We hire out show figures for fairs and product launches, and we need a new one: a talking robot with a lit face, a moving head, two arms and two legs. A hidden operator steers it by radio, speaks through it and must hear the guests. Its eyes blink, its mouth follows the voice, and text runs across its chest. We need three a year, for indoor use.

It either sits on a table with its legs out in front, or rides our motor tricycle, which moves its own pedals and handlebar. On the table it must stay under 700 mm high and 900 mm deep, however head and feet are set, and hold its pose unattended. One person carries it, so 14 kg at most. A 40 N push at shoulder height must not tip it.

The tricycle's seat takes four M6 screws from below, on 120 mm lengthways by 80 mm. The handlebar is 22.2 mm thick and up to 500 mm from the shoulder. We want to shorten the arms by at least 50 mm for table shows. Each pedal has two M3 screws, 52 mm apart lengthways, up to 450 mm from the hip. Charger and tricycle both use XT30 (2+2) connectors: charging on the power contacts, the tricycle's 12 V, 0.2 A stop loop on the signal contacts. One stop control must halt figure and tricycle. Our audio player is a short 5.25 inch half-height unit (SFF-8551).

The head should turn 60° each way at 90°/s and nod 15° each way at 60°/s. A charge must last six hours. Guests tug at hands: 100 N there must break nothing. Where the neck enters the head, no gap may exceed 5 mm.

You build show machines in very small numbers, so please plan without moulds or press tools.

The designer's answer:

**What holding still and riding ask for**

The same limbs must hold a pose on the table and follow the tricycle. I size them for these cases:
- A straight, level leg of 1.2 kg, centred 290 mm out, asks 1.2 × 9.81 × 0.29 = 3.4 N m at the hip.
- A straight arm, allowing 1.2 kg at 300 mm and 0.1 kg at the grip, asks 4.1 N m.
- 100 N at the hand, 0.554 m from the shoulder, gives 55 N m.

**Decisions**

1. **Drive only the neck.** The tricycle already moves hands and feet. Servos in the limbs would hold poses only under current, and the hip's 3.4 N m is nearly the 3.9 N m stall torque of a standard servo. So 14 limb joints hold by friction, and no limb needs a wire.

2. **A metal frame inside printed skins.** Load-bearing shells would put seat screws and shoulder loads into 2.5 to 3 mm of printed plastic. Instead, two 3.04 mm aluminium sides join a seat channel and a neck deck. The seat carries the four M6 nuts. The electronics tray, screwed to four blocks, braces the frame sideways. One 12.7 mm shaft crosses at the hips and one of 17.46 mm at the shoulders, both aluminium 7075.

3. **A wide board for the table.** The pelvis alone is 130 mm wide and, heels left aside, would tip at 9.2 × 9.81 × 65/318 = 18 N. A 3.04 mm plate on the same M6 points reaches about 158 mm to each side at the centre of mass. With 10.35 kg that gives 50 N.

4. **Pan through a hollow spindle.** With the head straight on a servo horn, its weight would hang on the servo's bearing and its leads would loop outside. Two 20 × 32 × 7 bearings carry a spindle whose 13.9 mm liner passes the plugs. A 1:1 pair of 38-tooth, module 1 gears drives it. Even with 1.5 kg of head all at 150 mm radius, reaching 120°/s in 0.1 s takes 0.7 N m; the servo is rated 1 and limited to 2. A pin between two posts stops the neck 5° beyond its ±70°.

5. **Tilt between two cheeks.** A one-sided bracket would overhang a 300 mm wide head from the horn. Here the servo drives one cheek and the other turns on a flanged bearing. With its centre 60 mm off the axis, the head asks 1.5 × 9.81 × 0.06 = 0.9 N m, against 1.3 rated. Aprons on the neck, curved about the tilt axis, leave 2 to 4 mm round the head's opening at every tilt. They bulge out in front of the column and behind it, which I accept.

6. **Ball joints at the shoulders.** A steering handlebar moves the grips in and out as well as fore and aft, which one hinge can't follow. A 26 mm steel ball is squeezed between an acetal socket and an anodised ring by three screws on disc springs, 400 N each. I estimate 9 N m of drag. The ring's cone stops the 12 mm shank at 31°. There 55 N m and the pull's side force give about 340 MPa in the stud (168 mm³; yield 750) and 250 MPa in the shaft's 12.7 mm waist (50 N m on 201 mm³; yield 503). The waist makes room for the neck leads.

7. **One hinge design for elbows, knees and ankles.** An M6 bolt squeezes split acetal rings through disc springs: 650 N × 0.2 × 2 faces × 21.1 mm = 5.5 N m. The elbow asks about 1.8 N m, with 0.9 kg centred 200 mm out. A 5 mm hardened dowel in a curved track ends the swing. For riding, the nut is eased.

8. **A drum brake at the hips.** The through shaft leaves no bolt to squeeze rings. A split block with an acetal lining grips a 22 mm drum: 0.2 × 2 × 1490 N × 11 mm, about 6.5 N m. The drum also keeps the leg on; with one screw out, the leg slides off.

9. **A sliding forearm rod.** Shoulder to grip is 170 + 326 + 58 = 554 mm, and 60 mm of slide shortens it to 494. A fixed forearm would reach the bar but not shorten. A greased O-ring holds the rod. A small sprung ball at the wrist lets the hand lie on the bar.

10. **Face and chest.** Two 8 × 8 white matrices make the eyes and a 32 × 8 red one the mouth. Each eye LED in view has its own cell behind frosted acrylic, so light doesn't spill sideways. The chest box carries the player, text display, speaker, lamps, switch and voltmeter. A clip microphone on the trunk and a return transmitter let the operator hear the guests.

11. **Supply and stop.** A 12.8 V, 6 Ah lithium iron phosphate pack feeds separate 7.4 V servo and 5 V logic converters. The stop button's two contacts cut the servo supply and the tricycle's loop, while face and voice stay on. The main switch also opens both. Two stalled servos draw 2 × 3.5 × 7.4/12.8 = 4 A before converter loss, within the button's 5 A.

**Making three a year without tools**

- Most shells: PA12, powder printed, sanded and painted. Moulds are ruled out, and walls, bosses and pockets come in one piece.
- Torso: 276 × 160 × 229 mm is too large for our powder bed, so it is PETG printed from filament. Its shoulder holes are teardrops, so that they print lying.
- Frame, yoke and joint plates: laser-cut 5052 sheet, bent where needed, with clinch nuts where thin sheet can't hold a thread.
- Shafts, bushes, balls and rods: turned from bar. Most sliding aluminium faces are anodised.
- Bought: servos, bearings, matrices, radios, converters, battery, gaiters, springs and fasteners.

**Assembly and service**

1. Bolt seat, sides and deck together, with the neck housing, spindle and pan servo on the deck.
2. Add pelvis, hip shaft, torso shell and chest.
3. Draw the neck leads up the spindle, then fit the shoulder shaft, which would stand in the plugs' way.
4. Fit tray, battery and collar, then the tilt unit with neck column and lower head shell, the face, and the upper shell.
5. Set each hip brake on the bench and push it up the thigh from the knee. Hang legs and arms.
6. Close the hatch and screw on the board.

Stop button and cable gland sit in the torso's back wall, so the hatch lifts off without wires. The pan servo comes out through it, and the tilt servo unplugs inside the head.

**Check against the brief**

- Height: met, about 610 mm of 700 at full tilt.
- Depth: met, about 780 mm of 900 with toes stretched and the head turned and tilted back, the lead apart.
- Mass: the budget is 10.35 kg, but the parts add up to an estimated 11.9. Under 14; to be weighed.
- Tipping: the 40 N push is met by calculation with the arms even, 50 N. With both leaning to one side, the centre of mass shifts 1.2 × 300 × (sin 30° + sin 26°)/10.35 = 33 mm. That leaves only 40 N, or 48 at 11.9 kg; if the weighed figure falls short there, the board must be wider. The tug at a hand is missed on the table: a guest's 100 N is twice even the 50 N and could bring the figure down on him. Before release for table shows, the board must be clamped to the table; setting up takes longer. For that tug at a raised hand, the clamps and their places beside the thighs, the board's strength and the table's own stand must still be worked out, and for the last I need your tables' sizes and weights. The model below lacks the clamps.
- Holding poses: to be tested. The margins rest on a friction of 0.2, and creep in the acetal lowers them.
- Seat, handlebar, pedals and connector: met, with M6 nuts on 120 × 80 mm, a 22.3 mm bore, M3 holes 52 mm apart and an XT30 (2+2) plug.
- Player bay: met in width and height, 146.7 × 41.9 mm for 146.1 × 41.3. The 72 mm depth is assumed and the frame starts at 79, so I need your player's depth.
- Reach: met, 554 mm to the grip (500 asked) with 60 mm of adjustment (50), and 240 + 234 + 36 = 510 mm to the sole (450).
- Head: met, ±70° at 120°/s (±60° at 90 asked) and ±20° at 90°/s (±15° at 60).
- Stop: met in the wiring; radio loss to be tested.
- Voice, hearing, face and text: the units are fitted and wired; sound and radio range to be tested.
- Six hours: to be tested. The pack allows 76.8 Wh/6 h = 12.8 W. Displays, player and radios at full power take 12.6 W before sound and servos, so the controller must hold the eyes to a third of their 6 W. That makes 8.6 W. Six chest lamps at 0.1 W and the voltmeter's 0.2 W bring it to 9.4 W, which leaves 3.4 W for sound, servos, controller and losses. But holding the head at 0.9 N m could alone take 0.9/3.9 × 3.5 A × 7.4 V = 6 W. Its mean load must be worked out, and a counterweight or larger pack added if it is too high.
- 100 N at a hand: to be tested. Stud and shaft hold before notch effects, which are still to be calculated. With the arm forward, the pull twists the trunk and puts 480 N into each frame side. A window of 27 × 60 mm would save about 13 g a side, but reach yield by a simple beam sum, unless the shell helps. So the web is solid: 47 mm wide, it sees 480 N × 168 mm/1119 mm³ = 72 MPa, against a yield of 193. By the same sum two M4 screws in the seat, 296 mm below the shoulder shaft and 40 mm apart, would take 480 × 296/40 = 3550 N each, which is 292 MPa on the edge of their holes. So they sit 80 mm apart, which halves both figures, and end in a tapped bar inside the seat's flange, since a clinch nut fills too little of the flange's thickness. How the seat's floor passes the load on to the M6 points, 480 × 310/120 = 1240 N each, must still be checked.
- Neck gap: met, under 4 mm of the 5 allowed.
- No moulds or press tools: met; parts are printed, cut, bent, machined or bought.

One more compromise: a hanging arm meets the torso after only 11° inward.

design.py (build123d, millimetres) builds the pieces and their assembly, and ends with product, the parts list, where each made piece names the folder of its shop programs. Its other words: bodies: what moves as one, the first standing still; joins: how the copies of a body hold; joints: a tree, each at 0 in the pose drawn; stops: copies that meet at the end of a range; couples: gears, screws, belts and cables; cables: drawn only; order: each copy with the way it comes from, and how far; show: about six seconds of the product at work; yearly: how many are made in a year; spec: the ratings, loads, sizes and flows of such a product; drives: what moves each axis; tools: tool points with their payload. Part 1 of 4:

FILE: design.py
"""Talking show robot with an LED face, seated on its table board. It faces -y; its left is +x."""
import math
from collections import defaultdict
from functools import cache

from build123d import *


# ---------------------------------------------------------------- stock and fits
WALL, FLOOR = 2.5, 3  # printed shells
THICK, PLATE, SHEET, THIN = 6.35, 3.04, 1.9, 0.91  # aluminium gauges
BEND_R = PLATE
EDGE_R = 1.5
PLAY = 0.3  # round printed pieces, a side
M3_CLEAR, M4_CLEAR, M5_CLEAR, M6_CLEAR = 3.4, 4.5, 5.5, 6.6
PILOT, SMALL_PILOT = 2.3, 1.7  # for 2.9 and 2.2 tapping screws
CLINCH_M3, CLINCH_M4, CLINCH_M5, CLINCH_M6, STANDOFF_M3 = 4.2, 5.4, 6.4, 8.7, 4.2
INSERT_M3, INSERT_M4 = (4, 5), (5, 6)  # hole, length
DOWEL, DOWEL_SEAT = 5, 4.97  # hardened, ISO 8734: every stop takes 100 N at the end of its link
DOWEL_SLIP = 5.1  # reamed: a floating stop dowel goes in by hand
LOCATING_PIN, LOCATING_SEAT, LOCATING_SLIP = 4, 3.97, 4.1
DISCS = 5  # disc springs in series, 5 high when free
DRAG_SPRING, DRAG_SPRING_H = (12, 4.2, 0.6), 4  # shoulders: 400 N
HINGE_SPRING, HINGE_SPRING_H = (12.5, 6.2, 0.7), 3.9  # elbows, hips, knees and ankles: 650 N
BOARD_T = 1.6
SIDES = (1, -1)  # left, right

# ---------------------------------------------------------------- pose, degrees and mm; left, right
PAN, TILT = 33, -9
SHOULDER_POSE = ((-15, 7, -24), (0, -2, -5))  # swing, splay, twist
ELBOW_POSE = (-77, -66)
ROD_POSE = (0, 60)  # pushed in
WRIST_POSE = ((3, 14, 2), (-23, 3, 4))
HIP_POSE, ANKLE_POSE = -89.3, -2

# ---------------------------------------------------------------- axes
NECK_Y, TILT_Z, HEAD_RISE = -12, 450, 50
SHOULDER = (190, -4, 318)
HIP = (131, -31, 54)
ARM_L, WRIST_L, THIGH_L, SHANK_L = 170, 326, 240, 234
PAN_RANGE, TILT_RANGE, OVERRUN = 70, 20, 5
ELBOW_RANGE, HIP_RANGE, KNEE_RANGE, ANKLE_RANGE = 120, 110, 125, 30
ROD_STROKE = 60
SHOULDER_CONE, SHOULDER_INWARD, WRIST_CONE = 30, 26, 23
LIFT = 600  # off the board, until the legs hang free

# ---------------------------------------------------------------- torso, pelvis and table board
TORSO_W, TORSO_D, WAIST_Z, TORSO_TOP = 276, 160, 130, 354
PELVIS_W, PELVIS_Z = 130, PLATE
BACK_Y = TORSO_D / 2
WAIST_OPENING = (152, 144)
WAIST_FLANGE = (184, 110)
WAIST_SCREWS = [(x, y) for x in (-84, 84) for y in (-45, 45)]
CHEST_OPENING = (104.5, 165, 305)  # half width, bottom, top
TORSO_DOOR, PELVIS_DOOR = (122, 145, 339), (54, 13, 122)  # half width, bottom, top
HATCH_SCREWS = [(x * s, z) for s in SIDES for x, z in ((129, 345), (129, 242), (129, 139), (58.5, 10))]
HATCH_HOLE = 3.8  # for M3, with room for the shrinkage of the printed torso
HATCH_VENTS = [(x, z) for x in range(-48, 49, 12) for z in (175, 305)]
STOP_AT, GLAND_AT = (93, 325), (108, 143.5)  # both sit in the torso, so that no wire runs to the hatch
STOP_CORNER, GLAND_CORNER, CORNER_T = (75, 308), (95, 154.5), 4  # two corners of the back wall that carry them
STOP_CLEAR, GLAND_CLEAR = 30, 19  # the hatch lifts off over both
LEAD_D = 5.5
GLAND_NUT = (12, 15, 2.8)
SEAT_POINTS = [(x, y) for x in (-40, 40) for y in (-60, 60)]  # M6 on 120 x 80, shared with the tricycle
PELVIS_SCREWS = [(-20, -55), (20, -55)]
BOARD_EDGE = [(144, -382), (164, -12), (68, 83)]  # its left half
SEAT_SCREW_L, SEAT_SCREW_HEAD, SEAT_SINK = 12, (10, 1.5), (11, 1.6)  # the board is screwed to the seat points from below
BALL_R, BALL_AT = 96, (0, -322, 56)  # a soft football; where it sags on the board it is cut flat

# ---------------------------------------------------------------- frame
FRAME_HALF, FLANGE_H, FLANGE_HOLE = 56, 25, 16
SEAT_Z, SEAT_L, SEAT_FLANGE = PELVIS_Z + FLOOR, 144, 96
SEAT_SCREWS = (-40, 40)  # far apart, since a tug at a hand twists the trunk
DECK_Z, DECK_Y, DECK_TAB = 338, (-58, 54), 28
DECK_SCREWS = (DECK_Y[0] + DECK_TAB / 2, DECK_Y[1] - DECK_TAB / 2)
SIDE_OUTLINE = [(-50, 12), (50, 12), (50, 34), (20, 70), (20, 304), (54, 310), (54, 342), (-58, 342), (-58, 306), (-27, 270), (-27, 150), (-50, 90)]
SHAFT_D, SHOULDER_SHAFT_D, SHAFT_L, SHOULDER_BOSS = 12.7, 17.462, 294, 30
SHAFT_WAIST, SHAFT_BLEND = 80, 20  # the shoulder shaft is turned down where the neck's leads pass it
CLAMP_U, CLAMP_W, SHOULDER_CLAMP_W, CLAMP_T = (-22, 20), 25.4, 28.575, 12.7
CLAMP_HOLES, CLAMP_PINCH, CLAMP_SLIT, CLAMP_LEAD = [(-16, -7), (-16, 7)], 13, 1.6, 0.5
KEY_HOLE, KEY_ENTRY = 4.1, 4.3  # an M4 screw through each clamp and its shaft clocks and centres the shaft
HIP_CLAMP_X, SHOULDER_CLAMP_X = FRAME_HALF - CLAMP_T / 2, FRAME_HALF + PLATE + CLAMP_T / 2
JOURNAL_D, JOURNAL_X, CENTRE_HOLE = 11.9, 95, 3
BUSH_SEAT, BUSH_D, BUSH_BORE, BUSH_L, BUSH_FLANGE = 16, 15.95, 12, 17, (40, 2)
BUSH_SCREWS = [(0, -16.5), (0, 16.5)]
GAITER_D, SHOULDER_GAITER, HIP_GAITER = 36, (32, 17, 11.5), (30, 12, 12)  # length, and the bores of the two cuffs

# ---------------------------------------------------------------- chest
CHEST_W, CHEST_Z, CHEST_D = 216, (152, 319), 26
CHEST_Y = -TORSO_D / 2 - CHEST_D
CHEST_SCREWS = [(s * x, z) for x, z in ((47, 159), (100, 303)) for s in SIDES]  # a driver reaches them from the hatch
GRILLE = [(-85 + 17.25 * k, 273) for k in range(5)]
GRILLE_SLOT, SOUND_SLOT, SOUND_SLOT_AT = (2.5, 52), (9, 3), (-26, 243)
LAMPS = [(0, 299 - 12.5 * k) for k in range(5)]
LAMP_D, LAMP_RIM_D, BEACON_D, BEACON_AT, BEZEL_D = 8, 11, 10, (55, 283), 15
TEXT_AT, TEXT_WINDOW, TEXT_PITCH = (57, 241.5), (62, 30), 69
SWITCH_AT, SWITCH_PLATE, SWITCH_PLATE_T, SWITCH_D, BARB = (-82, 226), (50, 15), 1, 12, 0.5
SPARE_SWITCHES = [(SWITCH_AT[0] + 16.5 * k, SWITCH_AT[1]) for k in (1, 2)]  # blanked
BAY_AT, BAY_BODY, BAY_BEZEL, BAY_DEPTH = (-25, 187.5), (146.1, 41.3), (148, 43), 72  # 5.25 inch half-height bay, SFF-8551
BAY_OPENING = (BAY_BODY[0] + 2 * PLAY, BAY_BODY[1] + 2 * PLAY)
BAY_HOLES = [(up - BAY_BODY[1] / 2, -47.4) for up in (10, 21.8)]  # the front pair of SFF-8551 side holes, which a short unit takes
BAY_SCREWS = [(CHEST_Y - back, BAY_AT[1] + up) for up, back in BAY_HOLES]
METER_AT, METER_FRONT = (72, 189), (42, 24)
SPEAKER_AT, SPEAKER_W, SPEAKER_PITCH, SPEAKER_POST = (-50.5, 278), 64, 52, 4
BAFFLE, BAFFLE_Z, BAFFLE_WALL, BAFFLE_HOLE = (78, 72), 275, 2, 56  # shuts the speaker's front off from its back
LAMP_BOARD_SCREWS, LAMP_BOARD_POST = [(0, 237), (32, 283), (72, 283)], 4
LAMP_BOARD_OUTLINE = [(-9, 231), (9, 231), (9, 262), (78, 262), (78, 296), (9, 296), (9, 306), (-9, 306)]
LAMP_PLUG = (38, 269)
MIC_AT, MIC_LEAD_AT = (-66, 244), (-28, 320)

# ---------------------------------------------------------------- electronics tray
TRAY_Y, TRAY_W, TRAY_Z = 25, 236, (150, 296)
TRAY_SCREWS = [(x, z) for x in (-111, 111) for z in (196, 289)]
BRACE_W, BRACE_L, BRACE_HOLE, BRACE_THREAD, BRACE_Z = 12.7, 24, 18, 8, (186, 287)  # four blocks make the tray the frame's shear panel
BRACE_SCREWS = [(s * (FRAME_HALF - BRACE_W / 2), z) for s in SIDES for z in BRACE_Z]
TRAY_WINDOWS, TRAY_WINDOW_D, TRAY_NOTCH = [(-82, 217), (82, 217)], 32, (64, 14)
GROMMET_BORE, GROMMET_LIP, DRIVER_HOLE, MAIN_WINDOW = 26, 2, 9, (76, 50)
MAIN_AT, MAIN_BOARD, MAIN_HOLES, STANDOFF_L = (0, 244), (104, 68), [(x, y) for x in (-47, 47) for y in (-29, 29)], 8
MAIN_PLUGS = {"tilt": (-33, 28), "pan": (-18, 28), "head": (-3, 28), "lamps": (24, 28), "servo supply": (-33, -26),
              "supply": (-18, -26), "radio": (-3, -28), "text": (15, -28), "voice": (31, -28)}
MODULES = {"fuses": ((0, 177), (70, 38, 22)), "servo": ((82, 172), (46, 32, 18)), "led": ((-82, 172), (46, 32, 18)),
           "amplifier": ((-86, 255), (40, 32, 16)), "speech": ((-80, 284), (32, 18, 13)),
           "receiver": ((86, 272), (40, 20, 13)), "transmitter": ((86, 247), (40, 20, 13))}
EAR, EAR_T = 9, 2
BATTERY, BATTERY_Y, PAD = (70, 90, 101), 29, (60, 80, 5)
STRAP_W, STRAP_T = 20, 1.5

# ---------------------------------------------------------------- neck
COLLAR_D, COLLAR_H, COLLAR_WALL, COLLAR_PCD, COLLAR_BOSS = 124, 18, 2.5, 108, 5
AERIAL_ANGLES, AERIAL_HOLE, AERIAL_H = (24, 38), 3, 16  # the receiver's aerial loops out of the collar
COLUMN_W, COLUMN_D, COLUMN_WALL = 76, 52, 2.5
GUARD_R = 58.5  # about the tilt axis: it fills the head's opening to 3 mm at every tilt, so that no finger gets in
COLLAR_GAP = 2  # round the spindle's flange
MODULE, TEETH, GEAR_T, BACKLASH = 1, 38, 6, 0.1
GEAR_CENTRES = MODULE * TEETH
GEAR_HUB = (32, 7.5)
BEARING, BEARING_GAP, INNER_RING_D = (20, 32, 7), 5, 23.8  # 6804
HOUSING_SPIGOT, HOUSING_D, HOUSING_Z, HOUSING_PCD, HOUSING_THREAD = 39, 55, (-9, 15.5), 47, 8  # from the deck's top
LOWER_BEARING_Z = HOUSING_Z[0] + 1.5
UPPER_BEARING_Z = LOWER_BEARING_Z + BEARING[2] + BEARING_GAP
CIRCLIP_T, GROOVE_W = 1.2, 1.3  # DIN 471 and DIN 472
BORE_CLIP, SHAFT_CLIP = (3.2, 5.4, 2.5), (2.6, 4, 2)  # their widest section, lug and plier hole
SPINDLE_BORE, SPINDLE_SEAT, SPINDLE_FLANGE, SPINDLE_PILOT = 16, 23.5, (50, 6), (20, 2)
SPINDLE_SHOULDER = 22  # bears on the inner ring, inside the bore circlip's lugs
LINER = (13.9, 15.9)  # passes a Micro-Fit 3 and then an XH 4 plug, before the shoulder shaft goes in
NECK_PLUG, NECK_PLUG_Z = (8, 12.7, 25), 78  # the tilt servo unplugs here, inside the head
SERVO_BODY, SERVO_Z, SERVO_AXIS, SERVO_TAB, HORN_Z = (40, 20), (-27.5, 10), 10, (54, 2.5), 17  # standard size
SERVO_HOLES = [(SERVO_AXIS + x, y) for x in (-24, 24) for y in (-5, 5)]  # 48 x 10 pattern
LEAD_NOTCH = (4, 14)  # the tilt servo's 3 mm lead goes through the leg with the case, bent to R10
HORN_HOLES, HORN_PILOT = [(7, 0), (0, 7), (-7, 0), (0, -7)], 6
PAN_DROP, PINION_HUB = PLATE + SERVO_TAB[1], 20  # the pan servo hangs under the deck: with its gear off, it comes out by the hatch
PAN_PIN_Z = HORN_Z + GEAR_T + DOWEL / 2 + 0.3
SPINDLE_TOP = HORN_Z + GEAR_T + GEAR_HUB[1] + SPINDLE_FLANGE[1]
POST_R = 23
POST_ANGLE = PAN_RANGE + OVERRUN + math.degrees(math.asin(DOWEL / POST_R))
NECK_SCREWS = [(x, y) for x in (-13, 13) for y in (-15, 15)]
FORK_HALF, FORK_SPLIT, FORK_W, FORK_Z = 35, 3, 44, DECK_Z + SPINDLE_TOP
FORK_AXIS = TILT_Z - FORK_Z
FORK_LEGS = (FORK_AXIS + 26, FORK_AXIS + 43)
SLEEVE_SCREW_Z, SLEEVE_Z = 20, (0.2, 52.5, 77)  # foot, sides, front and back, from the fork's foot
YOKE_X, YOKE_W, YOKE_FLANGE, YOKE_HOLE = FORK_HALF + HORN_Z, 56, 27, 18
ROOF_SCREWS, FLOOR_SCREWS = (-19, 0, 19), (-16, 16)
TILT_BEARING, TILT_SEAT, TILT_FLANGE, TILT_STOP_R = (6, 19, 6), 18.99, (22, 1.5), 17  # F626
TILT_SPACER, TILT_NOSE = (44, 14), (9.5, HORN_Z + PLATE + TILT_FLANGE[1] - TILT_BEARING[2])

# ---------------------------------------------------------------- head, about its centre
HEAD_W, HEAD_H, HEAD_R, HEAD_Y = 300, 166, 30, (-94, 96)
RIM_D, RIM_STEP, RIM_OPENING = 12, 2, (274, 152, 22)
FACE_Y = -90
FACE_BACK = FACE_Y + SHEET
SHELL_W, SHELL_H, SHELL_R = HEAD_W - 2 * RIM_STEP, HEAD_H - 2 * RIM_STEP, HEAD_R - RIM_STEP
STRAP_X, STRAP_H = (138.5, SHELL_W / 2 - WALL - 0.2), 44
SIDE_SCREWS = [(y, z) for z in (-13, 13) for y in (-48, 68)]
NECK_OPENING = (80, 108)
HEAD_VENTS = [(x, 42) for x in range(-48, 49, 12)]
EYES, EYE_RING, EYE_WINDOW, EYE_PROUD = [(-69, 17), (69, 17)], (82, 70), (74, 2), 2
EYE_FLANGE, EYE_PITCH, EYE_HOLES = 86, 8.9, 38.5
EYE_LINES, EYE_LINE = [k * EYE_PITCH for k in range(-3, 4)], 0.3  # the grid between the LED cells, engraved as deep as wide
EYE_KEY, EYE_KEY_Z = (3, 1.6), -36.4  # a pip under the ring keeps the grid over the cells
MOUTH_Z, MOUTH_WINDOW, MOUTH_HOLES = -46, (90, 24), 59
MOUTH_PLUG_X, TEXT_PLUG_X = 46, 18
FACE_SCREWS = [(x + dx, z + dz) for x, z in EYES for dx in (-37, 37) for dz in (-30, 30)] + [(x, z) for x in (-52, 52) for z in (-33.5, -54)]
CARRIER_T = 8
CARRIER_BACK = FACE_BACK + CARRIER_T
FACE_BOARD, FACE_BOARD_Z, FACE_BOARD_POST = (50, 66), 17, 5
FACE_BOARD_HOLES = [(x, y) for x in (-20, 20) for y in (-28, 28)]
FACE_PLUGS = {"harness": (0, 26), "left eye": (-15, 14), "right eye": (15, 14), "mouth": (0, -26)}

# ---------------------------------------------------------------- limb hinges
CAP_D, CAP_T, PIVOT_D, PIVOT_L, PIVOT_PLAY = 44, 2.5, 14, 17.5, 0.1
THRUST, THRUST_SPLIT = (46.4, 38, 1.5), 3  # a split ring outside the stop dowel's track, which springs into its pocket in the tongue
THRUST_POCKET, THRUST_RAMP, FORK_GAP = 46, (53, 0.7), 1  # a ramp round the pocket leads the fork over the ring
ELBOW_DOWEL_L, LEG_DOWEL_L, CAP_POCKET = 45, 70, (5.5, 1.4)  # they float in the fork's plates, and end in pockets of the caps
STOP_R, PLATE_R, PLATE_LOBE = 15, 23, 8
CORE_D, CORE_PLAY = 22, 0.15  # a boss between the tongue's plates takes the bolt's squeeze
ELBOW_SLOT, KNEE_SLOT, ANKLE_SLOT = (90, 90 + ELBOW_RANGE), (90 - KNEE_RANGE, 90), (90 - ANKLE_RANGE, 90 + ANKLE_RANGE)

# ---------------------------------------------------------------- ball joints
BALL_D, BALL_NECK, BALL_FILLET, BALL_FLAT, BALL_KEY, KEY_DEPTH = 20, 9, 2, 9, 5, 5
STUD_COLLAR, STUD_THREAD = (18, 43), 14
SOCKET_D, SOCKET_L, SOCKET_GAP, RING_T, RING_THROAT = 40, 24, 0.3, 7, 5.2
SEAT_R, SOCKET_RELIEF, SOCKET_LOCK_Z, SOCKET_SINK = BALL_D / 2 + 0.02, 10, 17, 6.5
SOCKET_SCREWS = [(15 * math.cos(math.radians(a)), 15 * math.sin(math.radians(a))) for a in (90, 210, 330)]
WRIST_SPRING, WRIST_SPRING_Z = (4, 6, 9.5), 10.5  # bore, outside, fitted length; its seat in the socket
SHOULDER_D, SHOULDER_PCD, SHOULDER_RELIEF, SHOULDER_GAP, SHOULDER_SOCKET_L = 58, 46, 18, 1, 11
SHOULDER_BALL_D, SHOULDER_FLAT, BALL_HOLLOW = 26, 11.5, (10, 16)
SHOULDER_RING_T, SHOULDER_HUB, BALL_CONE = 5, (33.4, 14), 31  # at full tilt the stud's shank lies along the cone of the ring's hub, clear of its lip
SHOULDER_FLOOR, SHOULDER_LOBE, SHOULDER_DOWEL_L = 7, 6, 24
SHOULDER_PLATE_Z = SHOULDER_SOCKET_L + SHOULDER_FLOOR
SPIGOT_D, SPIGOT_PLAY, SPIGOT_L, STUD_PIN, STUD_PIN_X = 12, 0.04, 37, (4, 16), 116  # the shoulder stud has no step: it bottoms in its shaft, and is pinned

# ---------------------------------------------------------------- limbs: each hangs along -z from its joint, front toward -y
ARM_W, ARM_R, ARM_TOP, ARM_INSET = 44, 32, 204, 10  # the upper arm stands up from the elbow
ARM_OPEN = (85, 36)  # front and back walls end this far above the elbow
FRONT_STEP = 2  # where the front wall of an upper arm or thigh ends
ARM_SCREWS = [(-12, 83), (12, 83), (12, 63)]
FOREARM_W, FOREARM_H, FOREARM_L, TONGUE_W, TONGUE_R = 54, 70, 180, 28, 29
FOREARM_SLANT = (90, 42)  # where the housing starts, front and back
FOREARM_SCREWS = [(-8, -93), (19, -93), (19, -73)]
CUFF_L, CUFF_DROP, CUFF_SPIGOT, CUFF_SCREWS = 26, 4, 36, [(-14, -172), (14, -172)]
ROD_D, ROD_BORE, ROD_BACK, ROD_PIN = 19.05, 13, 164, 172
DRAG_RING, DRAG_GROOVE, DRAG_AT = (19, 2.5), (23, 3.4), 198  # a greased O-ring, squeezed 0.5, holds the rod with about 15 N
HAND_W, HAND_H, HAND_BALL, KNUCKLE_L = 57, 52, 22, 91
FINGERS_W, FINGERS_T, FINGERS_R, FINGER_ANGLES, FINGERS_END = 72, 5, 27.3, (41, -63), 18
FINGER_RIB, FINGER_RIBS, THUMB_RIBS = (9, 3), (-27, -9, 9, 27), (-30, 30)
FINGER_PINS = [(FINGERS_R + 1, -14), (FINGERS_R - FINGERS_T / 2, FINGERS_END)]  # tie rods at the knuckles and the tips: out from the grip, and along the fingers
FINGER_PIN_L, FINGER_LUG = FINGERS_W + 6, 6.5
GRIP_AT, GRIP_D, GRIP_BORE, GRIP_L = (80, -3), 28.575, 22.3, 92  # takes a 22.2 handlebar
GRIP_SCREWS = [(x, FINGER_ANGLES[0]) for x in (-18, 18)] + [(x, FINGER_ANGLES[1]) for x in (-10, 10)]
GRIP_SCREW_R = FINGERS_R + 0.9  # their tips stay 1 short of the bore
GRIP_LOCK_X, PLUG_D, PLUG_L, PLUG_SPIGOT, PLUG_HOLE = 35, 24, 20, 16, (6, 8)
LEG_W, THIGH_R, THIGH_OPEN = 68, 45, (22, 84)  # front and back walls end this far above the knee
THIGH_SCREWS = [(-28, 53), (-28, 75), (10, 75)]
HUB_D, HIP_POCKET = 26, (-19.5, 6.5)  # the hip's drum lies between the thigh's two bearings, and keeps the leg on
DRUM_D, DRUM_HUB, DRUM_PILOT, DRUM_HOLE = 22, 25, (16.5, 3), 5.1  # the bush's nose holds it in line until the shaft is in
BRAKE_U, BRAKE_W, BRAKE_PINCH, BRAKE_PLAY = (-16, 25), 31.75, 18.5, 0.2  # a sprung split block drags on the drum
LINING_T, LINING_GAP = 1.5, 16  # its gap in degrees
BULKHEAD_T, BULKHEAD_Z = 4, -10.5  # a slot in it takes the brake's torque
HIP_SLEEVE, HIP_SLEEVE_SEAT = (5.3, 10, 12), 11  # the stop: bore, outside and length, on the screw that keys the drum
HIP_BUFFER, HIP_BUFFER_X = (25, 3, 17), 14  # the blocks that it meets: their reach, and their near and far side
HIP_ACCESS = 11.5  # to the drag screw and the stop screw
SHANK_W, SHANK_R, ANKLE_R, SHANK_TAPER, SHANK_OPEN = 46, 39, 28, 192, 204
PAD_T, PAD_H = 5, 42
KNEE_PAD = [(PAD_H, -86), (PAD_H, -114), (-PAD_H, -114), (-PAD_H, -80), (-34, -80), (-34, -58), (-8, -58), (-8, -86)]
ANKLE_PAD = [(PAD_H, -153), (PAD_H, -184), (16, -195), (-PAD_H + 3, -195), (-PAD_H + 3, -168), (-PAD_H, -168), (-PAD_H, -153)]
SHANK_SCREWS = [(-21, -68), (-21, -94), (20, -94), (20, -165), (-21, -165), (-21, -185)]
FOOT_OUTLINE = [(48, -36), (48, 24), (24, 34), (-56, 38), (-126, 6), (-128, -36)]
FOOT_OPEN, FOOT_SCREWS, SOLE_HOLES = (-71, -23), [(-30, 0), (30, 0)], [(0, -6), (0, -58)]
SOLE_Z = FOOT_OUTLINE[0][1]
PEDAL_BOSS, PEDAL_RIB = (10, 8.5), 6.5  # two M3 screws draw the pedal against the sole, into inserts behind it

CUT = Mode.SUBTRACT
LOW = (Align.CENTER, Align.CENTER, Align.MIN)
FAR = 500


# ================================================================ features
def polar(r, angle):
    return (r * math.cos(math.radians(angle)), r * math.sin(math.radians(angle)))


def across(axis, at=0):
    """The sketch plane square to an axis: (y, z) for x, (x, z) for y, (x, y) for z."""
    return {"x": Plane.YZ.offset(at), "y": Plane.XZ.offset(-at), "z": Plane.XY.offset(at)}[axis]


def pad(axis, sketch, start, end, mode=Mode.ADD):
    """Extrudes a flat sketch along an axis, from start to end."""
    way = {"x": (1, 0, 0), "y": (0, 1, 0), "z": (0, 0, 1)}[axis]
    extrude([face.moved(across(axis, min(start, end)).location) for face in sketch.faces()], abs(end - start), dir=way, mode=mode)


def block(x, y, z, mode=Mode.ADD):
    with Locations((sum(x) / 2, sum(y) / 2, sum(z) / 2)):
        Box(abs(x[1] - x[0]), abs(y[1] - y[0]), abs(z[1] - z[0]), mode=mode)


def bosses(axis, spots, d, start, end, mode=Mode.ADD):
    with BuildSketch(mode=Mode.PRIVATE) as rounds:
        with Locations(*spots):
            Circle(d / 2)
    pad(axis, rounds.sketch, start, end, mode)


def holes(axis, spots, d, start=-FAR, end=FAR):
    bosses(axis, spots, d, start, end, CUT)


def panel(w, h, r=0, spots=((0, 0),)):
    """Rectangles with round corners."""
    with BuildSketch(mode=Mode.PRIVATE) as shape:
        with Locations(*spots):
            RectangleRounded(w, h, r) if r else Rectangle(w, h)
    return shape.sketch


def spanned(a, b, r):
    """The rectangle between two opposite corners."""
    return panel(abs(b[0] - a[0]), abs(b[1] - a[1]), r, [((a[0] + b[0]) / 2, (a[1] + b[1]) / 2)])


def disc(r):
    with BuildSketch(mode=Mode.PRIVATE) as shape:
        Circle(r)
    return shape.sketch


def outline(points, r=0):
    """A polygon with round corners."""
    with BuildSketch(mode=Mode.PRIVATE) as shape:
        Polygon(*points, align=None)
        if r:
            fillet(shape.vertices(), r)
    return shape.sketch


def belt(*circles):
    """The outline of a belt that runs anticlockwise round circles (x, y, r)."""
    pairs = list(zip(circles, circles[1:] + circles[:1]))
    normals = [math.degrees(math.atan2(b[1] - a[1], b[0] - a[0]) - math.acos((a[2] - b[2]) / math.dist(a[:2], b[:2]))) for a, b in pairs]
    on = lambda c, angle: Vector(c[:2]) + Vector(polar(c[2], angle))
    with BuildSketch(mode=Mode.PRIVATE) as shape:
        with BuildLine():
            for k, (a, b) in enumerate(pairs):
                ThreePointArc(on(a, normals[k - 1]), on(a, normals[k - 1] + (normals[k] - normals[k - 1]) % 360 / 2), on(a, normals[k]))
                Line(on(a, normals[k]), on(b, normals[k]))
        make_face()
    return shape.sketch


def arc_slot(centre, r, angles, play):
    """The track of a stop dowel, which meets its ends at the two angles."""
    short = math.degrees(0.3 / r)
    with BuildSketch(mode=Mode.PRIVATE) as shape:
        with BuildLine(mode=Mode.PRIVATE):
            track = CenterArc(centre, r, angles[0] + short, angles[1] - angles[0] - 2 * short)
        SlotArc(track, DOWEL + 2 * play)
    return shape.sketch


def turn(outside, inside=None):
    """Revolves a profile about z. Both lists of (r, z) run upward; a third number is the radius of the arc up to that point."""
    inside = inside or [(0, outside[0][1]), (0, outside[-1][1])]
    with BuildSketch(Plane.XZ, mode=Mode.PRIVATE) as section:
        with BuildLine():
            for side in (outside, inside):
                for a, b in zip(side, side[1:]):
                    RadiusArc(a[:2], b[:2], -b[2]) if len(b) > 2 else Line(a[:2], b[:2])
            for k in (0, -1):
                if outside[k][:2] != inside[k][:2]:
                    Line(outside[k][:2], inside[k][:2])
        make_face()
    revolve(section.sketch, Axis.Z)


def barrel(d, z0, z1, c=0.5):
    """A diameter with both ends chamfered; c is negative in a bore."""
    return [(d / 2 - c, z0), (d / 2, z0 + abs(c)), (d / 2, z1 - abs(c)), (d / 2 - c, z1)]


def channel(half, legs, y0, y1):
    """Plate bent to a U along y, its base on z = 0; legs: their heights at -x and +x."""
    with BuildSketch(mode=Mode.PRIVATE) as section:
        with Locations((0, FAR / 2)):
            RectangleRounded(2 * half, FAR, BEND_R + PLATE)
            RectangleRounded(2 * (half - PLATE), FAR - 2 * PLATE, BEND_R, mode=CUT)
        for s, leg in zip((-1, 1), legs):
            with Locations((s * half / 2, leg + FAR / 2)):
                Rectangle(half, FAR, mode=CUT)
    pad("y", section.sketch, y0, y1)


def teeth():
    """Involute spur teeth, 20 degrees, with a tooth on +x."""
    pitch = MODULE * TEETH / 2
    base, root, tip = pitch * math.cos(math.radians(20)), pitch - 1.25 * MODULE, pitch + MODULE
    involute = lambda r: math.tan(a := math.acos(min(base / r, 1))) - a
    half = lambda r: math.degrees((math.pi * MODULE / 2 - BACKLASH) / (2 * pitch) + involute(pitch) - involute(r))
    with BuildSketch(mode=Mode.PRIVATE) as wheel:
        with BuildLine():
            for k in range(TEETH):
                a, b = k * 360 / TEETH, (k + 1) * 360 / TEETH
                for s in SIDES:
                    ThreePointArc(*(polar(r, a + s * half(r)) for r in (root, pitch, tip)))
                Line(polar(tip, a - half(tip)), polar(tip, a + half(tip)))
                Line(polar(root, a + half(root)), polar(root, b - half(root)))
        make_face()
    return wheel.sketch


def shifted(spots, dx, dy):
    return [(x + dx, y + dy) for x, y in spots]


def pair(at, pitch):
    return [(at[0] - pitch / 2, at[1]), (at[0] + pitch / 2, at[1])]


SPEAKER_SCREWS = [(SPEAKER_AT[0] + x, SPEAKER_AT[1] + z) for x, z in (polar(SPEAKER_PITCH / math.sqrt(2), a) for a in range(45, 360, 90))]
COLLAR_SCREWS = [polar(COLLAR_PCD / 2, a) for a in range(0, 360, 60)]
AERIAL_HOLES = [polar(COLLAR_PCD / 2, a) for a in AERIAL_ANGLES]
HOUSING_SCREWS = [polar(HOUSING_PCD / 2, a) for a in range(45, 360, 90)]
STOP_POSTS = [polar(POST_R, -90 + s * POST_ANGLE) for s in SIDES]
MODULE_SCREWS = [p for at, size in MODULES.values() for p in pair(at, size[0] + EAR)]
MATRIX_SCREWS = [p for eye in EYES for p in pair(eye, 2 * EYE_HOLES)] + pair((0, MOUTH_Z), 2 * MOUTH_HOLES)
SHOULDER_SCREWS = [polar(SHOULDER_PCD / 2, a) for a in (-90, 30, 150)]
SHOULDER_DOWELS = [polar(SHOULDER_PCD / 2, a) for a in (-150, -30)]
SIDE_HOLES = ([(y, SEAT_Z + FLANGE_HOLE) for y in SEAT_SCREWS] + [(y, DECK_Z - FLANGE_HOLE) for y in DECK_SCREWS],
              [(HIP[1] + v, HIP[2] + u) for u, v in CLAMP_HOLES], [(SHOULDER[1] + v, SHOULDER[2] - u) for u, v in CLAMP_HOLES],
              [(TRAY_Y - BRACE_HOLE, z) for z in BRACE_Z])


# ================================================================ body shells
def make_torso():
    w, d = TORSO_W / 2, TORSO_D / 2
    with BuildPart() as torso:
        block((-w, w), (-d, d), (WAIST_Z, TORSO_TOP))
        fillet(torso.edges(), EDGE_R)
        block((-w + WALL, w - WALL), (-d + WALL, d - WALL), (WAIST_Z + WALL, TORSO_TOP - WALL), CUT)
        pad("z", panel(*WAIST_OPENING, 4), WAIST_Z, WAIST_Z + WALL, CUT)
        for (half, z0, z1), y in ((CHEST_OPENING, -d), (TORSO_DOOR, d - WALL)):
            pad("y", panel(2 * half, z1 - z0, 3, [(0, (z0 + z1) / 2)]), y, y + WALL, CUT)
        for corner, z in ((STOP_CORNER, TORSO_TOP - 2), (GLAND_CORNER, WAIST_Z + 2)):
            pad("y", spanned(corner, (w - 2, z), 3), d - CORNER_T, d)
        holes("y", [STOP_AT], 16.3, 0, d)
        holes("y", [GLAND_AT], 12.3, 0, d)
        holes("y", [(STUD_PIN_X, SHOULDER[2])], DRIVER_HOLE, 0, d)
        pad("y", panel(16, 16, 3, CHEST_SCREWS[2:]), -d, -d + WALL)
        holes("y", CHEST_SCREWS, M3_CLEAR, -d, 0)
        bosses("z", WAIST_SCREWS, 9, WAIST_Z + WALL, WAIST_Z + 12)
        holes("z", WAIST_SCREWS, PILOT, WAIST_Z, WAIST_Z + 12)
        upper_screws = [p for p in HATCH_SCREWS if p[1] > WAIST_Z]
        pad("y", panel(13, 13, 2, upper_screws), d - 9, d - WALL)
        holes("y", upper_screws, INSERT_M3[0], d - 8, d)
        for x, z in TRAY_SCREWS:  # lugs for the tray
            block((x - math.copysign(6, x), math.copysign(w - WALL, x)), (TRAY_Y - 10, TRAY_Y), (z - 6, z + 6))
        holes("y", TRAY_SCREWS, PILOT, TRAY_Y - 10, TRAY_Y)
        teardrop = lambda r: outline(shifted([(0, 0), polar(r, -45), (r * math.sqrt(2), 0), polar(r, 45)], *SHOULDER[1:]))
        for s in SIDES:  # shoulder bosses; they and their hole are teardrops, so that they print lying
            bosses("x", [SHOULDER[1:]], SHOULDER_BOSS, s * (w - 12), s * (w - WALL))
            pad("x", teardrop(-SHOULDER_BOSS / 2), s * (w - 12), s * (w - WALL))
        holes("x", [SHOULDER[1:]], SHOULDER_SHAFT_D + 2 * PLAY)
        pad("x", teardrop(SHOULDER_SHAFT_D / 2 + PLAY), -w, w, CUT)
        holes("x", [MIC_LEAD_AT], 4, 0, w)
        holes("x", [MIC_AT], M3_CLEAR, 0, w)
        holes("z", [(0, NECK_Y)], HOUSING_D + 8, TORSO_TOP - WALL, TORSO_TOP)
        holes("z", [(0, NECK_Y + GEAR_CENTRES)], GEAR_CENTRES + 5, TORSO_TOP - WALL, TORSO_TOP)
        posts = shifted(COLLAR_SCREWS, 0, NECK_Y)
        bosses("z", posts, 8, TORSO_TOP, TORSO_TOP + COLLAR_BOSS)
        holes("z", posts, PILOT, TORSO_TOP - WALL, TORSO_TOP + COLLAR_BOSS)
        holes("z", shifted(AERIAL_HOLES[:1], 0, NECK_Y), AERIAL_HOLE, TORSO_TOP - WALL, TORSO_TOP)
    return torso.part


def make_pelvis():
    w, d = PELVIS_W / 2, TORSO_D / 2
    half, z0, z1 = PELVIS_DOOR
    lower_screws = [p for p in HATCH_SCREWS if p[1] < WAIST_Z]
    with BuildPart() as pelvis:
        pad("z", panel(PELVIS_W, TORSO_D, EDGE_R), PELVIS_Z, WAIST_Z)
        pad("z", panel(*WAIST_FLANGE, 8), WAIST_Z - WALL, WAIST_Z)
        block((-w + WALL, w - WALL), (-d + WALL, d - WALL), (SEAT_Z, WAIST_Z), CUT)
        pad("y", panel(2 * half, z1 - z0, 3, [(0, (z0 + z1) / 2)]), d - WALL, d, CUT)
        pad("y", panel(9, 9, 0, lower_screws), d - 7, d - WALL)
        holes("y", lower_screws, INSERT_M3[0], d - 7, d)
        holes("x", [HIP[1:]], SHAFT_D + 2 * PLAY)
        holes("z", WAIST_SCREWS, M3_CLEAR)
        holes("z", SEAT_POINTS, M6_CLEAR)
        pad("z", panel(BATTERY[0] + 10, STRAP_W + 4, 2, [(0, BATTERY_Y)]), PELVIS_Z, SEAT_Z, CUT)  # the battery strap is threaded through here
        with Locations(*[Plane((x, y, PELVIS_Z), z_dir=(0, 0, -1)) for x, y in PELVIS_SCREWS]):
            CounterSinkHole(M4_CLEAR / 2, 4.5, FLOOR, 90)
    return pelvis.part


def make_chest_panel():
    w, back, inner = CHEST_W / 2, -TORSO_D / 2, CHEST_Y + WALL
    with BuildPart() as chest:
        block((-w, w), (CHEST_Y, back), CHEST_Z)
        fillet(chest.edges().filter_by_position(Axis.Y, CHEST_Y, back - 1), EDGE_R)
        block((-w + WALL, w - WALL), (inner, back), (CHEST_Z[0] + WALL, CHEST_Z[1] - WALL), CUT)
        pad("y", panel(11, 10, 2, CHEST_SCREWS), inner, back)
        holes("y", CHEST_SCREWS, PILOT, back - 10, back)
        pad("y", panel(*BAFFLE, 3, [(SPEAKER_AT[0], BAFFLE_Z)]), inner, inner + SPEAKER_POST)
        pad("y", panel(*(size - 2 * BAFFLE_WALL for size in BAFFLE), 1, [(SPEAKER_AT[0], BAFFLE_Z)]), inner, inner + SPEAKER_POST - BAFFLE_WALL, CUT)
        holes("y", [SPEAKER_AT], BAFFLE_HOLE, inner, inner + SPEAKER_POST)
        for spots, height, d, pilot in ((SPEAKER_SCREWS, SPEAKER_POST, 7, SMALL_PILOT), (pair(TEXT_AT, TEXT_PITCH), 5, 6, SMALL_PILOT), (LAMP_BOARD_SCREWS, LAMP_BOARD_POST, 6, SMALL_PILOT)):
            bosses("y", spots, d, inner, inner + height)
            holes("y", spots, pilot, inner + height - 5.5, inner + height)
        for x, _ in pair(BAY_AT, BAY_OPENING[0] + WALL):  # rails of the bay
            block((x - WALL / 2, x + WALL / 2), (inner, BAY_SCREWS[0][0] + 7), (BAY_AT[1] - 16, BAY_AT[1] + 16))
        holes("x", BAY_SCREWS, M3_CLEAR)
        bosses("y", [BEACON_AT], BEZEL_D, CHEST_Y - 1.5, CHEST_Y)
        holes("y", [BEACON_AT], BEACON_D + PLAY, CHEST_Y - 2, inner)
        bosses("y", LAMPS, LAMP_RIM_D, CHEST_Y - 1, CHEST_Y)
        holes("y", LAMPS, LAMP_D + PLAY, CHEST_Y - 1, inner)
        holes("y", [SWITCH_AT, *SPARE_SWITCHES], SWITCH_D + PLAY, CHEST_Y, inner)
        for window in (panel(*GRILLE_SLOT, 1.2, GRILLE), panel(*SOUND_SLOT, 1.4, [SOUND_SLOT_AT]), panel(*TEXT_WINDOW, 0, [TEXT_AT]),
                       panel(*BAY_OPENING, 0, [BAY_AT]), panel(METER_FRONT[0] - 2.6, METER_FRONT[1] - 2.6, 0, [METER_AT])):
            pad("y", window, CHEST_Y, inner, CUT)
    return chest.part


def make_hatch():
    w, p, top, foot = TORSO_W / 2 - 3, PELVIS_W / 2 - 1, TORSO_TOP - 3, PELVIS_Z + 1.5
    with BuildPart() as hatch:
        pad("z", outline([(p, foot), (p, WAIST_Z + 3), (w, WAIST_Z + 3), (w, top), (-w, top), (-w, WAIST_Z + 3), (-p, WAIST_Z + 3), (-p, foot)], 4), 0, THIN)
        holes("z", HATCH_SCREWS, HATCH_HOLE)
        holes("z", [STOP_AT], STOP_CLEAR)
        pad("z", belt((*GLAND_AT, GLAND_CLEAR / 2), (GLAND_AT[0], WAIST_Z, GLAND_CLEAR / 2)), 0, THIN, CUT)
        pad("z", panel(4, 36, 1.9, HATCH_VENTS), 0, THIN, CUT)
    return hatch.part


def make_table_board():
    with BuildPart() as board:
        pad("z", outline(BOARD_EDGE + [(-x, y) for x, y in BOARD_EDGE[::-1]], 6), 0, PLATE)
        holes("z", SEAT_POINTS, M6_CLEAR)
        holes("z", SEAT_POINTS, SEAT_SINK[0], 0, SEAT_SINK[1])
    return board.part


# ================================================================ frame
def make_frame_side():
    with BuildPart() as side:
        pad("z", outline(SIDE_OUTLINE, 4), 0, PLATE)
        holes("z", [p for group in SIDE_HOLES for p in group], M4_CLEAR)
        holes("z", [HIP[1:]], SHAFT_D + 0.5)
        holes("z", [SHOULDER[1:]], SHOULDER_SHAFT_D + 0.5)
    return side.part


def relieve(half, y0, y1):
    """Takes a channel's flanges and bends away between y0 and y1."""
    for s in SIDES:
        block((s * (half - BEND_R - PLATE - 0.5), s * half), (y0, y1), (0, FAR), CUT)


def make_seat():
    with BuildPart() as seat:
        channel(FRAME_HALF, (FLANGE_H, FLANGE_H), -SEAT_L / 2, SEAT_L / 2)
        for s in SIDES:
            relieve(FRAME_HALF, s * SEAT_FLANGE / 2, s * SEAT_L / 2)
        holes("z", SEAT_POINTS, CLINCH_M6)
        holes("z", PELVIS_SCREWS, CLINCH_M4)
        holes("x", [(y, FLANGE_HOLE) for y in SEAT_SCREWS], M4_CLEAR)
        pad("z", panel(3.2, STRAP_W + 4, 1.5, pair((0, BATTERY_Y), BATTERY[0] + STRAP_T)), 0, PLATE, CUT)
    return seat.part


def make_seat_bar():
    """The nut of a frame side's lower screws, inside the seat's flange."""
    with BuildPart() as bar:
        pad("z", panel(SEAT_FLANGE, BRACE_W), 0, THICK)
        holes("z", [(y, 0) for y in SEAT_SCREWS], 4)
    return bar.part


DECK_SERVO_HOLES = [(-x, y + NECK_Y + GEAR_CENTRES) for x, y in SERVO_HOLES]
DECK_HOUSING_HOLES = shifted(HOUSING_SCREWS, 0, NECK_Y)


def make_deck():
    """Made flanges up, fitted flanges down."""
    with BuildPart() as deck:
        channel(FRAME_HALF, (FLANGE_H, FLANGE_H), *DECK_Y)
        relieve(FRAME_HALF, DECK_Y[0] + DECK_TAB, DECK_Y[1] - DECK_TAB)
        holes("x", [(y, FLANGE_HOLE) for y in DECK_SCREWS], CLINCH_M4)
        holes("z", [(0, NECK_Y)], HOUSING_SPIGOT + 0.3)
        holes("z", DECK_HOUSING_HOLES, M3_CLEAR)
        pad("z", panel(SERVO_BODY[0] + 0.6, SERVO_BODY[1] + 0.6, 0.5, [(-SERVO_AXIS, NECK_Y + GEAR_CENTRES)]), 0, PLATE, CUT)
        holes("z", DECK_SERVO_HOLES, 3)
    return deck.part


def split_block(ends, width, bore, pinch, size, clear):
    """A length of flat bar, slit into its bore; a screw of that size draws it shut at pinch."""
    block(ends, (-width / 2, width / 2), (0, CLAMP_T))
    holes("z", [(0, 0)], bore)
    with Locations(Plane((0, 0, CLAMP_T), z_dir=(0, 0, -1))):
        Cone(bore / 2 + CLAMP_LEAD, bore / 2 - CLAMP_LEAD, 2 * CLAMP_LEAD, align=LOW, mode=CUT)
    block((0, ends[1]), (-CLAMP_SLIT / 2, CLAMP_SLIT / 2), (0, CLAMP_T), CUT)
    holes("y", [(pinch, CLAMP_T / 2)], clear, 0, FAR)
    holes("y", [(pinch, CLAMP_T / 2)], size, -FAR, 0)


def shaft_clamp(width, bore):
    with BuildPart() as clamp:
        split_block(CLAMP_U, width, bore, CLAMP_PINCH, 5, M5_CLEAR)
        holes("z", CLAMP_HOLES, 4)
        holes("y", [(0, CLAMP_T / 2)], KEY_ENTRY, 0, FAR)
        holes("y", [(0, CLAMP_T / 2)], 4, -FAR, 0)
    return clamp.part


def make_clamp_block():
    return shaft_clamp(CLAMP_W, SHAFT_D)


def make_shoulder_clamp():
    return shaft_clamp(SHOULDER_CLAMP_W, SHOULDER_SHAFT_D)


BRACE_DRILL = (3.3, BRACE_THREAD + 3)


def make_tray_block():
    """Its end at z = 0 takes the tray, its side a frame side."""
    with BuildPart() as brace:
        Box(BRACE_W, BRACE_W, BRACE_L, align=LOW)
        holes("z", [(0, 0)], BRACE_DRILL[0], 0, BRACE_DRILL[1])
        holes("z", [(0, 0)], 4, 0, BRACE_THREAD)
        holes("x", [(0, BRACE_HOLE)], 4)
    return brace.part


STUD_HOLE = STUD_THREAD + 3  # tapped depth
STUD_DRILL = (6.8, STUD_HOLE + 4)


def stud_hole(mouth, way):
    """The M8 hole for a ball stud."""
    bosses("z", [(0, 0)], 8, mouth, mouth + way * STUD_HOLE, CUT)
    bosses("z", [(0, 0)], STUD_DRILL[0], mouth, mouth + way * STUD_DRILL[1], CUT)


BLEND_END = SHAFT_WAIST / 2 + math.sqrt(SHAFT_BLEND ** 2 - (SHAFT_BLEND - (SHOULDER_SHAFT_D - SHAFT_D) / 2) ** 2)
WAIST = [(SHOULDER_SHAFT_D / 2, -BLEND_END), (SHAFT_D / 2, -SHAFT_WAIST / 2, -SHAFT_BLEND), (SHAFT_D / 2, SHAFT_WAIST / 2), (SHOULDER_SHAFT_D / 2, BLEND_END, -SHAFT_BLEND)]
SHOULDER_SHAFT = barrel(SHOULDER_SHAFT_D, -SHAFT_L / 2, SHAFT_L / 2)
SPIGOT_BORE, SPIGOT_DRILL, SPIGOT_LEAD = SPIGOT_L - 0.6, (SPIGOT_D - 0.2, SPIGOT_L), 0.3


def make_shoulder_shaft():
    with BuildPart() as shaft:
        turn(SHOULDER_SHAFT[:2] + WAIST + SHOULDER_SHAFT[2:])
        for s in SIDES:
            for d, depth in (SPIGOT_DRILL, (SPIGOT_D, SPIGOT_BORE)):
                holes("z", [(0, 0)], d, s * SHAFT_L / 2, s * (SHAFT_L / 2 - depth))
        with Locations(*[Plane((0, 0, s * SHAFT_L / 2), z_dir=(0, 0, -s)) for s in SIDES]):
            Cone(SPIGOT_D / 2 + SPIGOT_LEAD, SPIGOT_D / 2 - SPIGOT_LEAD, 2 * SPIGOT_LEAD, align=LOW, mode=CUT)
        holes("x", [(0, s * STUD_PIN_X) for s in SIDES], STUD_PIN[0])
        holes("x", [(0, s * SHOULDER_CLAMP_X) for s in SIDES], KEY_HOLE)
    return shaft.part


JOURNAL = [(SHAFT_D / 2, JOURNAL_X), (JOURNAL_D / 2, JOURNAL_X), (JOURNAL_D / 2, SHAFT_L / 2 - 0.8), (JOURNAL_D / 2 - 0.8, SHAFT_L / 2)]
HIP_SHAFT = [(r, -z) for r, z in JOURNAL[::-1]] + JOURNAL


def make_hip_shaft():
    with BuildPart() as shaft:
        turn(HIP_SHAFT)
        with Locations(*[Plane((0, 0, s * SHAFT_L / 2), z_dir=(0, 0, -s)) for s in SIDES]):
            Cone(CENTRE_HOLE / 2, 0, CENTRE_HOLE / 2, align=LOW, mode=CUT)
        holes("y", [(0, s * HIP[0]) for s in SIDES], 5)
        holes("y", [(0, s * HIP_CLAMP_X) for s in SIDES], KEY_HOLE)
    return shaft.part


HIP_BUSH = ([(BUSH_D / 2 - 0.5, -BUSH_L), (BUSH_D / 2, -BUSH_L + 0.5), (BUSH_D / 2, 0), (BUSH_FLANGE[0] / 2, 0), (BUSH_FLANGE[0] / 2, BUSH_FLANGE[1])],
            [(BUSH_BORE / 2, -BUSH_L), (BUSH_BORE / 2, BUSH_FLANGE[1] - 0.5), (BUSH_BORE / 2 + 0.5, BUSH_FLANGE[1])])


def make_hip_bush():
    with BuildPart() as bush:
        turn(*HIP_BUSH)
        holes("z", BUSH_SCREWS, M3_CLEAR)
    return bush.part


DRUM_Z = (HIP_POCKET[0] + PLAY, HIP_POCKET[1] - PLAY)
DRUM_STEP, BRAKE_X = DRUM_Z[0] + CLAMP_T + PLAY, DRUM_Z[0] + CLAMP_T / 2
DRUM_R, BRAKE_BORE = (DRUM_D - 0.04) / 2, DRUM_D + 2 * LINING_T

HIP_DRUM = ([(DRUM_R - 0.5, DRUM_Z[0]), (DRUM_R, DRUM_Z[0] + 0.5), (DRUM_R, DRUM_STEP), *barrel(DRUM_HUB, DRUM_STEP, DRUM_Z[1])],
            [(DRUM_PILOT[0] / 2 + 0.5, DRUM_Z[0]), (DRUM_PILOT[0] / 2, DRUM_Z[0] + 0.5), (DRUM_PILOT[0] / 2, DRUM_Z[0] + DRUM_PILOT[1]),
             *barrel(BUSH_BORE, DRUM_Z[0] + DRUM_PILOT[1], DRUM_Z[1], -0.5)])


def make_hip_drum():
    """The stop screw crosses it at z = 0, from +x."""
    with BuildPart() as drum:
        turn(*HIP_DRUM)
        holes("x", [(0, 0)], DRUM_HOLE)
        holes("x", [(0, 0)], HIP_SLEEVE[1] + 0.2, HIP_SLEEVE_SEAT, FAR)
    return drum.part


def make_hip_brake():
    with BuildPart() as brake:
        split_block(BRAKE_U, BRAKE_W, BRAKE_BORE, BRAKE_PINCH, 6, M6_CLEAR)
    return brake.part


def make_brake_lining():
    """A strip, bent hot into a ring that is open at +x."""
    with BuildPart() as lining:
        with BuildSketch(Plane.XZ.rotated((0, 0, LINING_GAP / 2))):
            with Locations(((DRUM_D + LINING_T) / 2, CLAMP_T / 2)):
                Rectangle(LINING_T, CLAMP_T)
        revolve(axis=Axis.Z, revolution_arc=360 - LINING_GAP)
    return lining.part


def make_tray():
    with BuildPart() as tray:
        pad("z", panel(TRAY_W, TRAY_Z[1] - TRAY_Z[0], 4, [(0, sum(TRAY_Z) / 2)]), 0, SHEET)
        pad("z", panel(TRAY_NOTCH[0], 2 * TRAY_NOTCH[1], 6, [(0, TRAY_Z[1])]), 0, SHEET, CUT)
        pad("z", spanned((GLAND_CORNER[0] - 1, GLAND_CORNER[1] + 1), (TRAY_W, WAIST_Z), 3), 0, SHEET, CUT)
        pad("z", panel(*MAIN_WINDOW, 8, [MAIN_AT]), 0, SHEET, CUT)
        holes("z", TRAY_WINDOWS, TRAY_WINDOW_D)
        holes("z", TRAY_SCREWS, M3_CLEAR)
        holes("z", BRACE_SCREWS, M4_CLEAR)
        holes("z", shifted(MAIN_HOLES, *MAIN_AT), STANDOFF_M3)
        holes("z", MODULE_SCREWS, CLINCH_M3)
        holes("z", CHEST_SCREWS[:2], DRIVER_HOLE)
    return tray.part


def make_battery_pad():
    with BuildPart() as foam:
        pad("z", panel(*PAD[:2], 4), 0, PAD[2])
    return foam.part


# ================================================================ neck
def make_collar():
    with BuildPart() as collar:
        Cylinder(COLLAR_D / 2, COLLAR_H, align=LOW)
        fillet(collar.edges().sort_by(Axis.Z)[-1], 1)
        holes("z", [(0, 0)], COLLAR_D - 2 * COLLAR_WALL, 0, COLLAR_H - WALL)
        bosses("z", COLLAR_SCREWS, 8, COLLAR_BOSS, COLLAR_H - WALL)
        holes("z", [(0, 0)], SPINDLE_FLANGE[0] + 2 * COLLAR_GAP)
        holes("z", COLLAR_SCREWS, M3_CLEAR)
        holes("z", AERIAL_HOLES, AERIAL_HOLE)
    return collar.part


HOUSING_GROOVE = (33.7, UPPER_BEARING_Z + BEARING[2])
HOUSING = ([(HOUSING_SPIGOT / 2 - 0.5, HOUSING_Z[0]), (HOUSING_SPIGOT / 2, HOUSING_Z[0] + 0.5), (HOUSING_SPIGOT / 2, 0), (HOUSING_D / 2, 0),
            (HOUSING_D / 2, HOUSING_Z[1] - 0.5), (HOUSING_D / 2 - 0.5, HOUSING_Z[1])],
           [(BEARING[1] / 2 - 1.2, HOUSING_Z[0]), (BEARING[1] / 2 - 1.2, LOWER_BEARING_Z), (BEARING[1] / 2, LOWER_BEARING_Z),
            (BEARING[1] / 2, HOUSING_Z[1] - 0.5), (BEARING[1] / 2 + 0.5, HOUSING_Z[1])])


def make_neck_housing():
    with BuildPart() as housing:
        turn(*HOUSING)
        holes("z", [(0, 0)], HOUSING_GROOVE[0], HOUSING_GROOVE[1], HOUSING_GROOVE[1] + GROOVE_W)
        holes("z", HOUSING_SCREWS, 2.5)
        holes("z", HOUSING_SCREWS, 3, 0, HOUSING_THREAD)
        holes("z", STOP_POSTS, DOWEL_SEAT)
    return housing.part


BEARING_SPACER = (barrel(BEARING[1] - 0.2, 0, BEARING_GAP, 0.3), barrel(BEARING[1] - 3.5, 0, BEARING_GAP, -0.3))


def make_bearing_spacer():
    with BuildPart() as spacer:
        turn(*BEARING_SPACER)
    return spacer.part


SPINDLE_END, SPINDLE_GROOVE = LOWER_BEARING_Z - 3, (19, LOWER_BEARING_Z - GROOVE_W)
SPINDLE = ([(BEARING[0] / 2 - 0.6, SPINDLE_END), (BEARING[0] / 2, SPINDLE_END + 0.6), (BEARING[0] / 2, HOUSING_GROOVE[1]), (SPINDLE_SHOULDER / 2, HOUSING_GROOVE[1]),
            (SPINDLE_SHOULDER / 2, HORN_Z - 2), (SPINDLE_SEAT / 2 - 0.02, HORN_Z - 1),
            (SPINDLE_SEAT / 2 - 0.02, SPINDLE_TOP - SPINDLE_FLANGE[1]), (SPINDLE_FLANGE[0] / 2, SPINDLE_TOP - SPINDLE_FLANGE[1]), (SPINDLE_FLANGE[0] / 2, SPINDLE_TOP),
            (SPINDLE_PILOT[0] / 2, SPINDLE_TOP), (SPINDLE_PILOT[0] / 2, SPINDLE_TOP + SPINDLE_PILOT[1] - 0.5), (SPINDLE_PILOT[0] / 2 - 0.5, SPINDLE_TOP + SPINDLE_PILOT[1])],
           barrel(SPINDLE_BORE, SPINDLE_END, SPINDLE_TOP + SPINDLE_PILOT[1], -0.8))


def make_neck_spindle():
    with BuildPart() as spindle:
        turn(*SPINDLE)
        with BuildSketch(across("z", SPINDLE_GROOVE[1])):
            Circle(BEARING[0])
            Circle(SPINDLE_GROOVE[0] / 2, mode=CUT)
        extrude(amount=GROOVE_W, mode=CUT)
        holes("z", NECK_SCREWS, 4)
        holes("y", [(0, PAN_PIN_Z)], DOWEL_SEAT, -FAR, 0)
    return spindle.part


def make_spindle_gear():
    with BuildPart() as gear:
        pad("z", teeth(), 0, GEAR_T)
        bosses("z", [(0, 0)], GEAR_HUB[0], GEAR_T, GEAR_T + GEAR_HUB[1])
        holes("z", [(0, 0)], SPINDLE_SEAT)
        holes("y", [(0, PAN_PIN_Z - HORN_Z)], DOWEL_SEAT, -FAR, 0)
    return gear.part


def make_servo_gear():
    with BuildPart() as gear:
        pad("z", teeth(), 0, GEAR_T)
        bosses("z", [(0, 0)], PINION_HUB, -PAN_DROP, 0)
        holes("z", [(0, 0)], HORN_PILOT)
        holes("z", HORN_HOLES, M3_CLEAR)
    return gear.part


FORK_SERVO_HOLES = [(y, FORK_AXIS + x) for x, y in SERVO_HOLES]


def fork_leg(builder, side):
    """One half of the neck's fork: an angle whose foot is notched for the spindle's pilot."""
    channel(FORK_HALF, FORK_LEGS, -FORK_W / 2, FORK_W / 2)
    block((side * FORK_SPLIT, -side * FAR), (-FAR, FAR), (0, FAR), CUT)
    fillet([e for e in builder.edges().filter_by(Axis.X) if e.center().Z > FORK_AXIS], 8)
    holes("z", [(0, 0)], SPINDLE_PILOT[0] + 0.3)
    holes("z", NECK_SCREWS, M4_CLEAR)
    holes("x", [(0, SLEEVE_SCREW_Z)], 3)


def make_servo_leg():
    with BuildPart() as leg:
        fork_leg(leg, 1)
        pad("x", panel(SERVO_BODY[1] + 0.6, SERVO_BODY[0] + 0.6, 0.5, [(0, FORK_AXIS + SERVO_AXIS)]), 0, FAR, CUT)
        pad("x", panel(LEAD_NOTCH[0], 2 * LEAD_NOTCH[1], 1.9, [(0, FORK_AXIS + SERVO_AXIS - SERVO_BODY[0] / 2)]), 0, FAR, CUT)
        holes("x", FORK_SERVO_HOLES, 3)
    return leg.part


def make_pivot_leg():
    with BuildPart() as leg:
        fork_leg(leg, -1)
        holes("x", [(0, FORK_AXIS)], CLINCH_M6)
        holes("x", [(0, FORK_AXIS + TILT_STOP_R)], DOWEL + 0.1)
    return leg.part
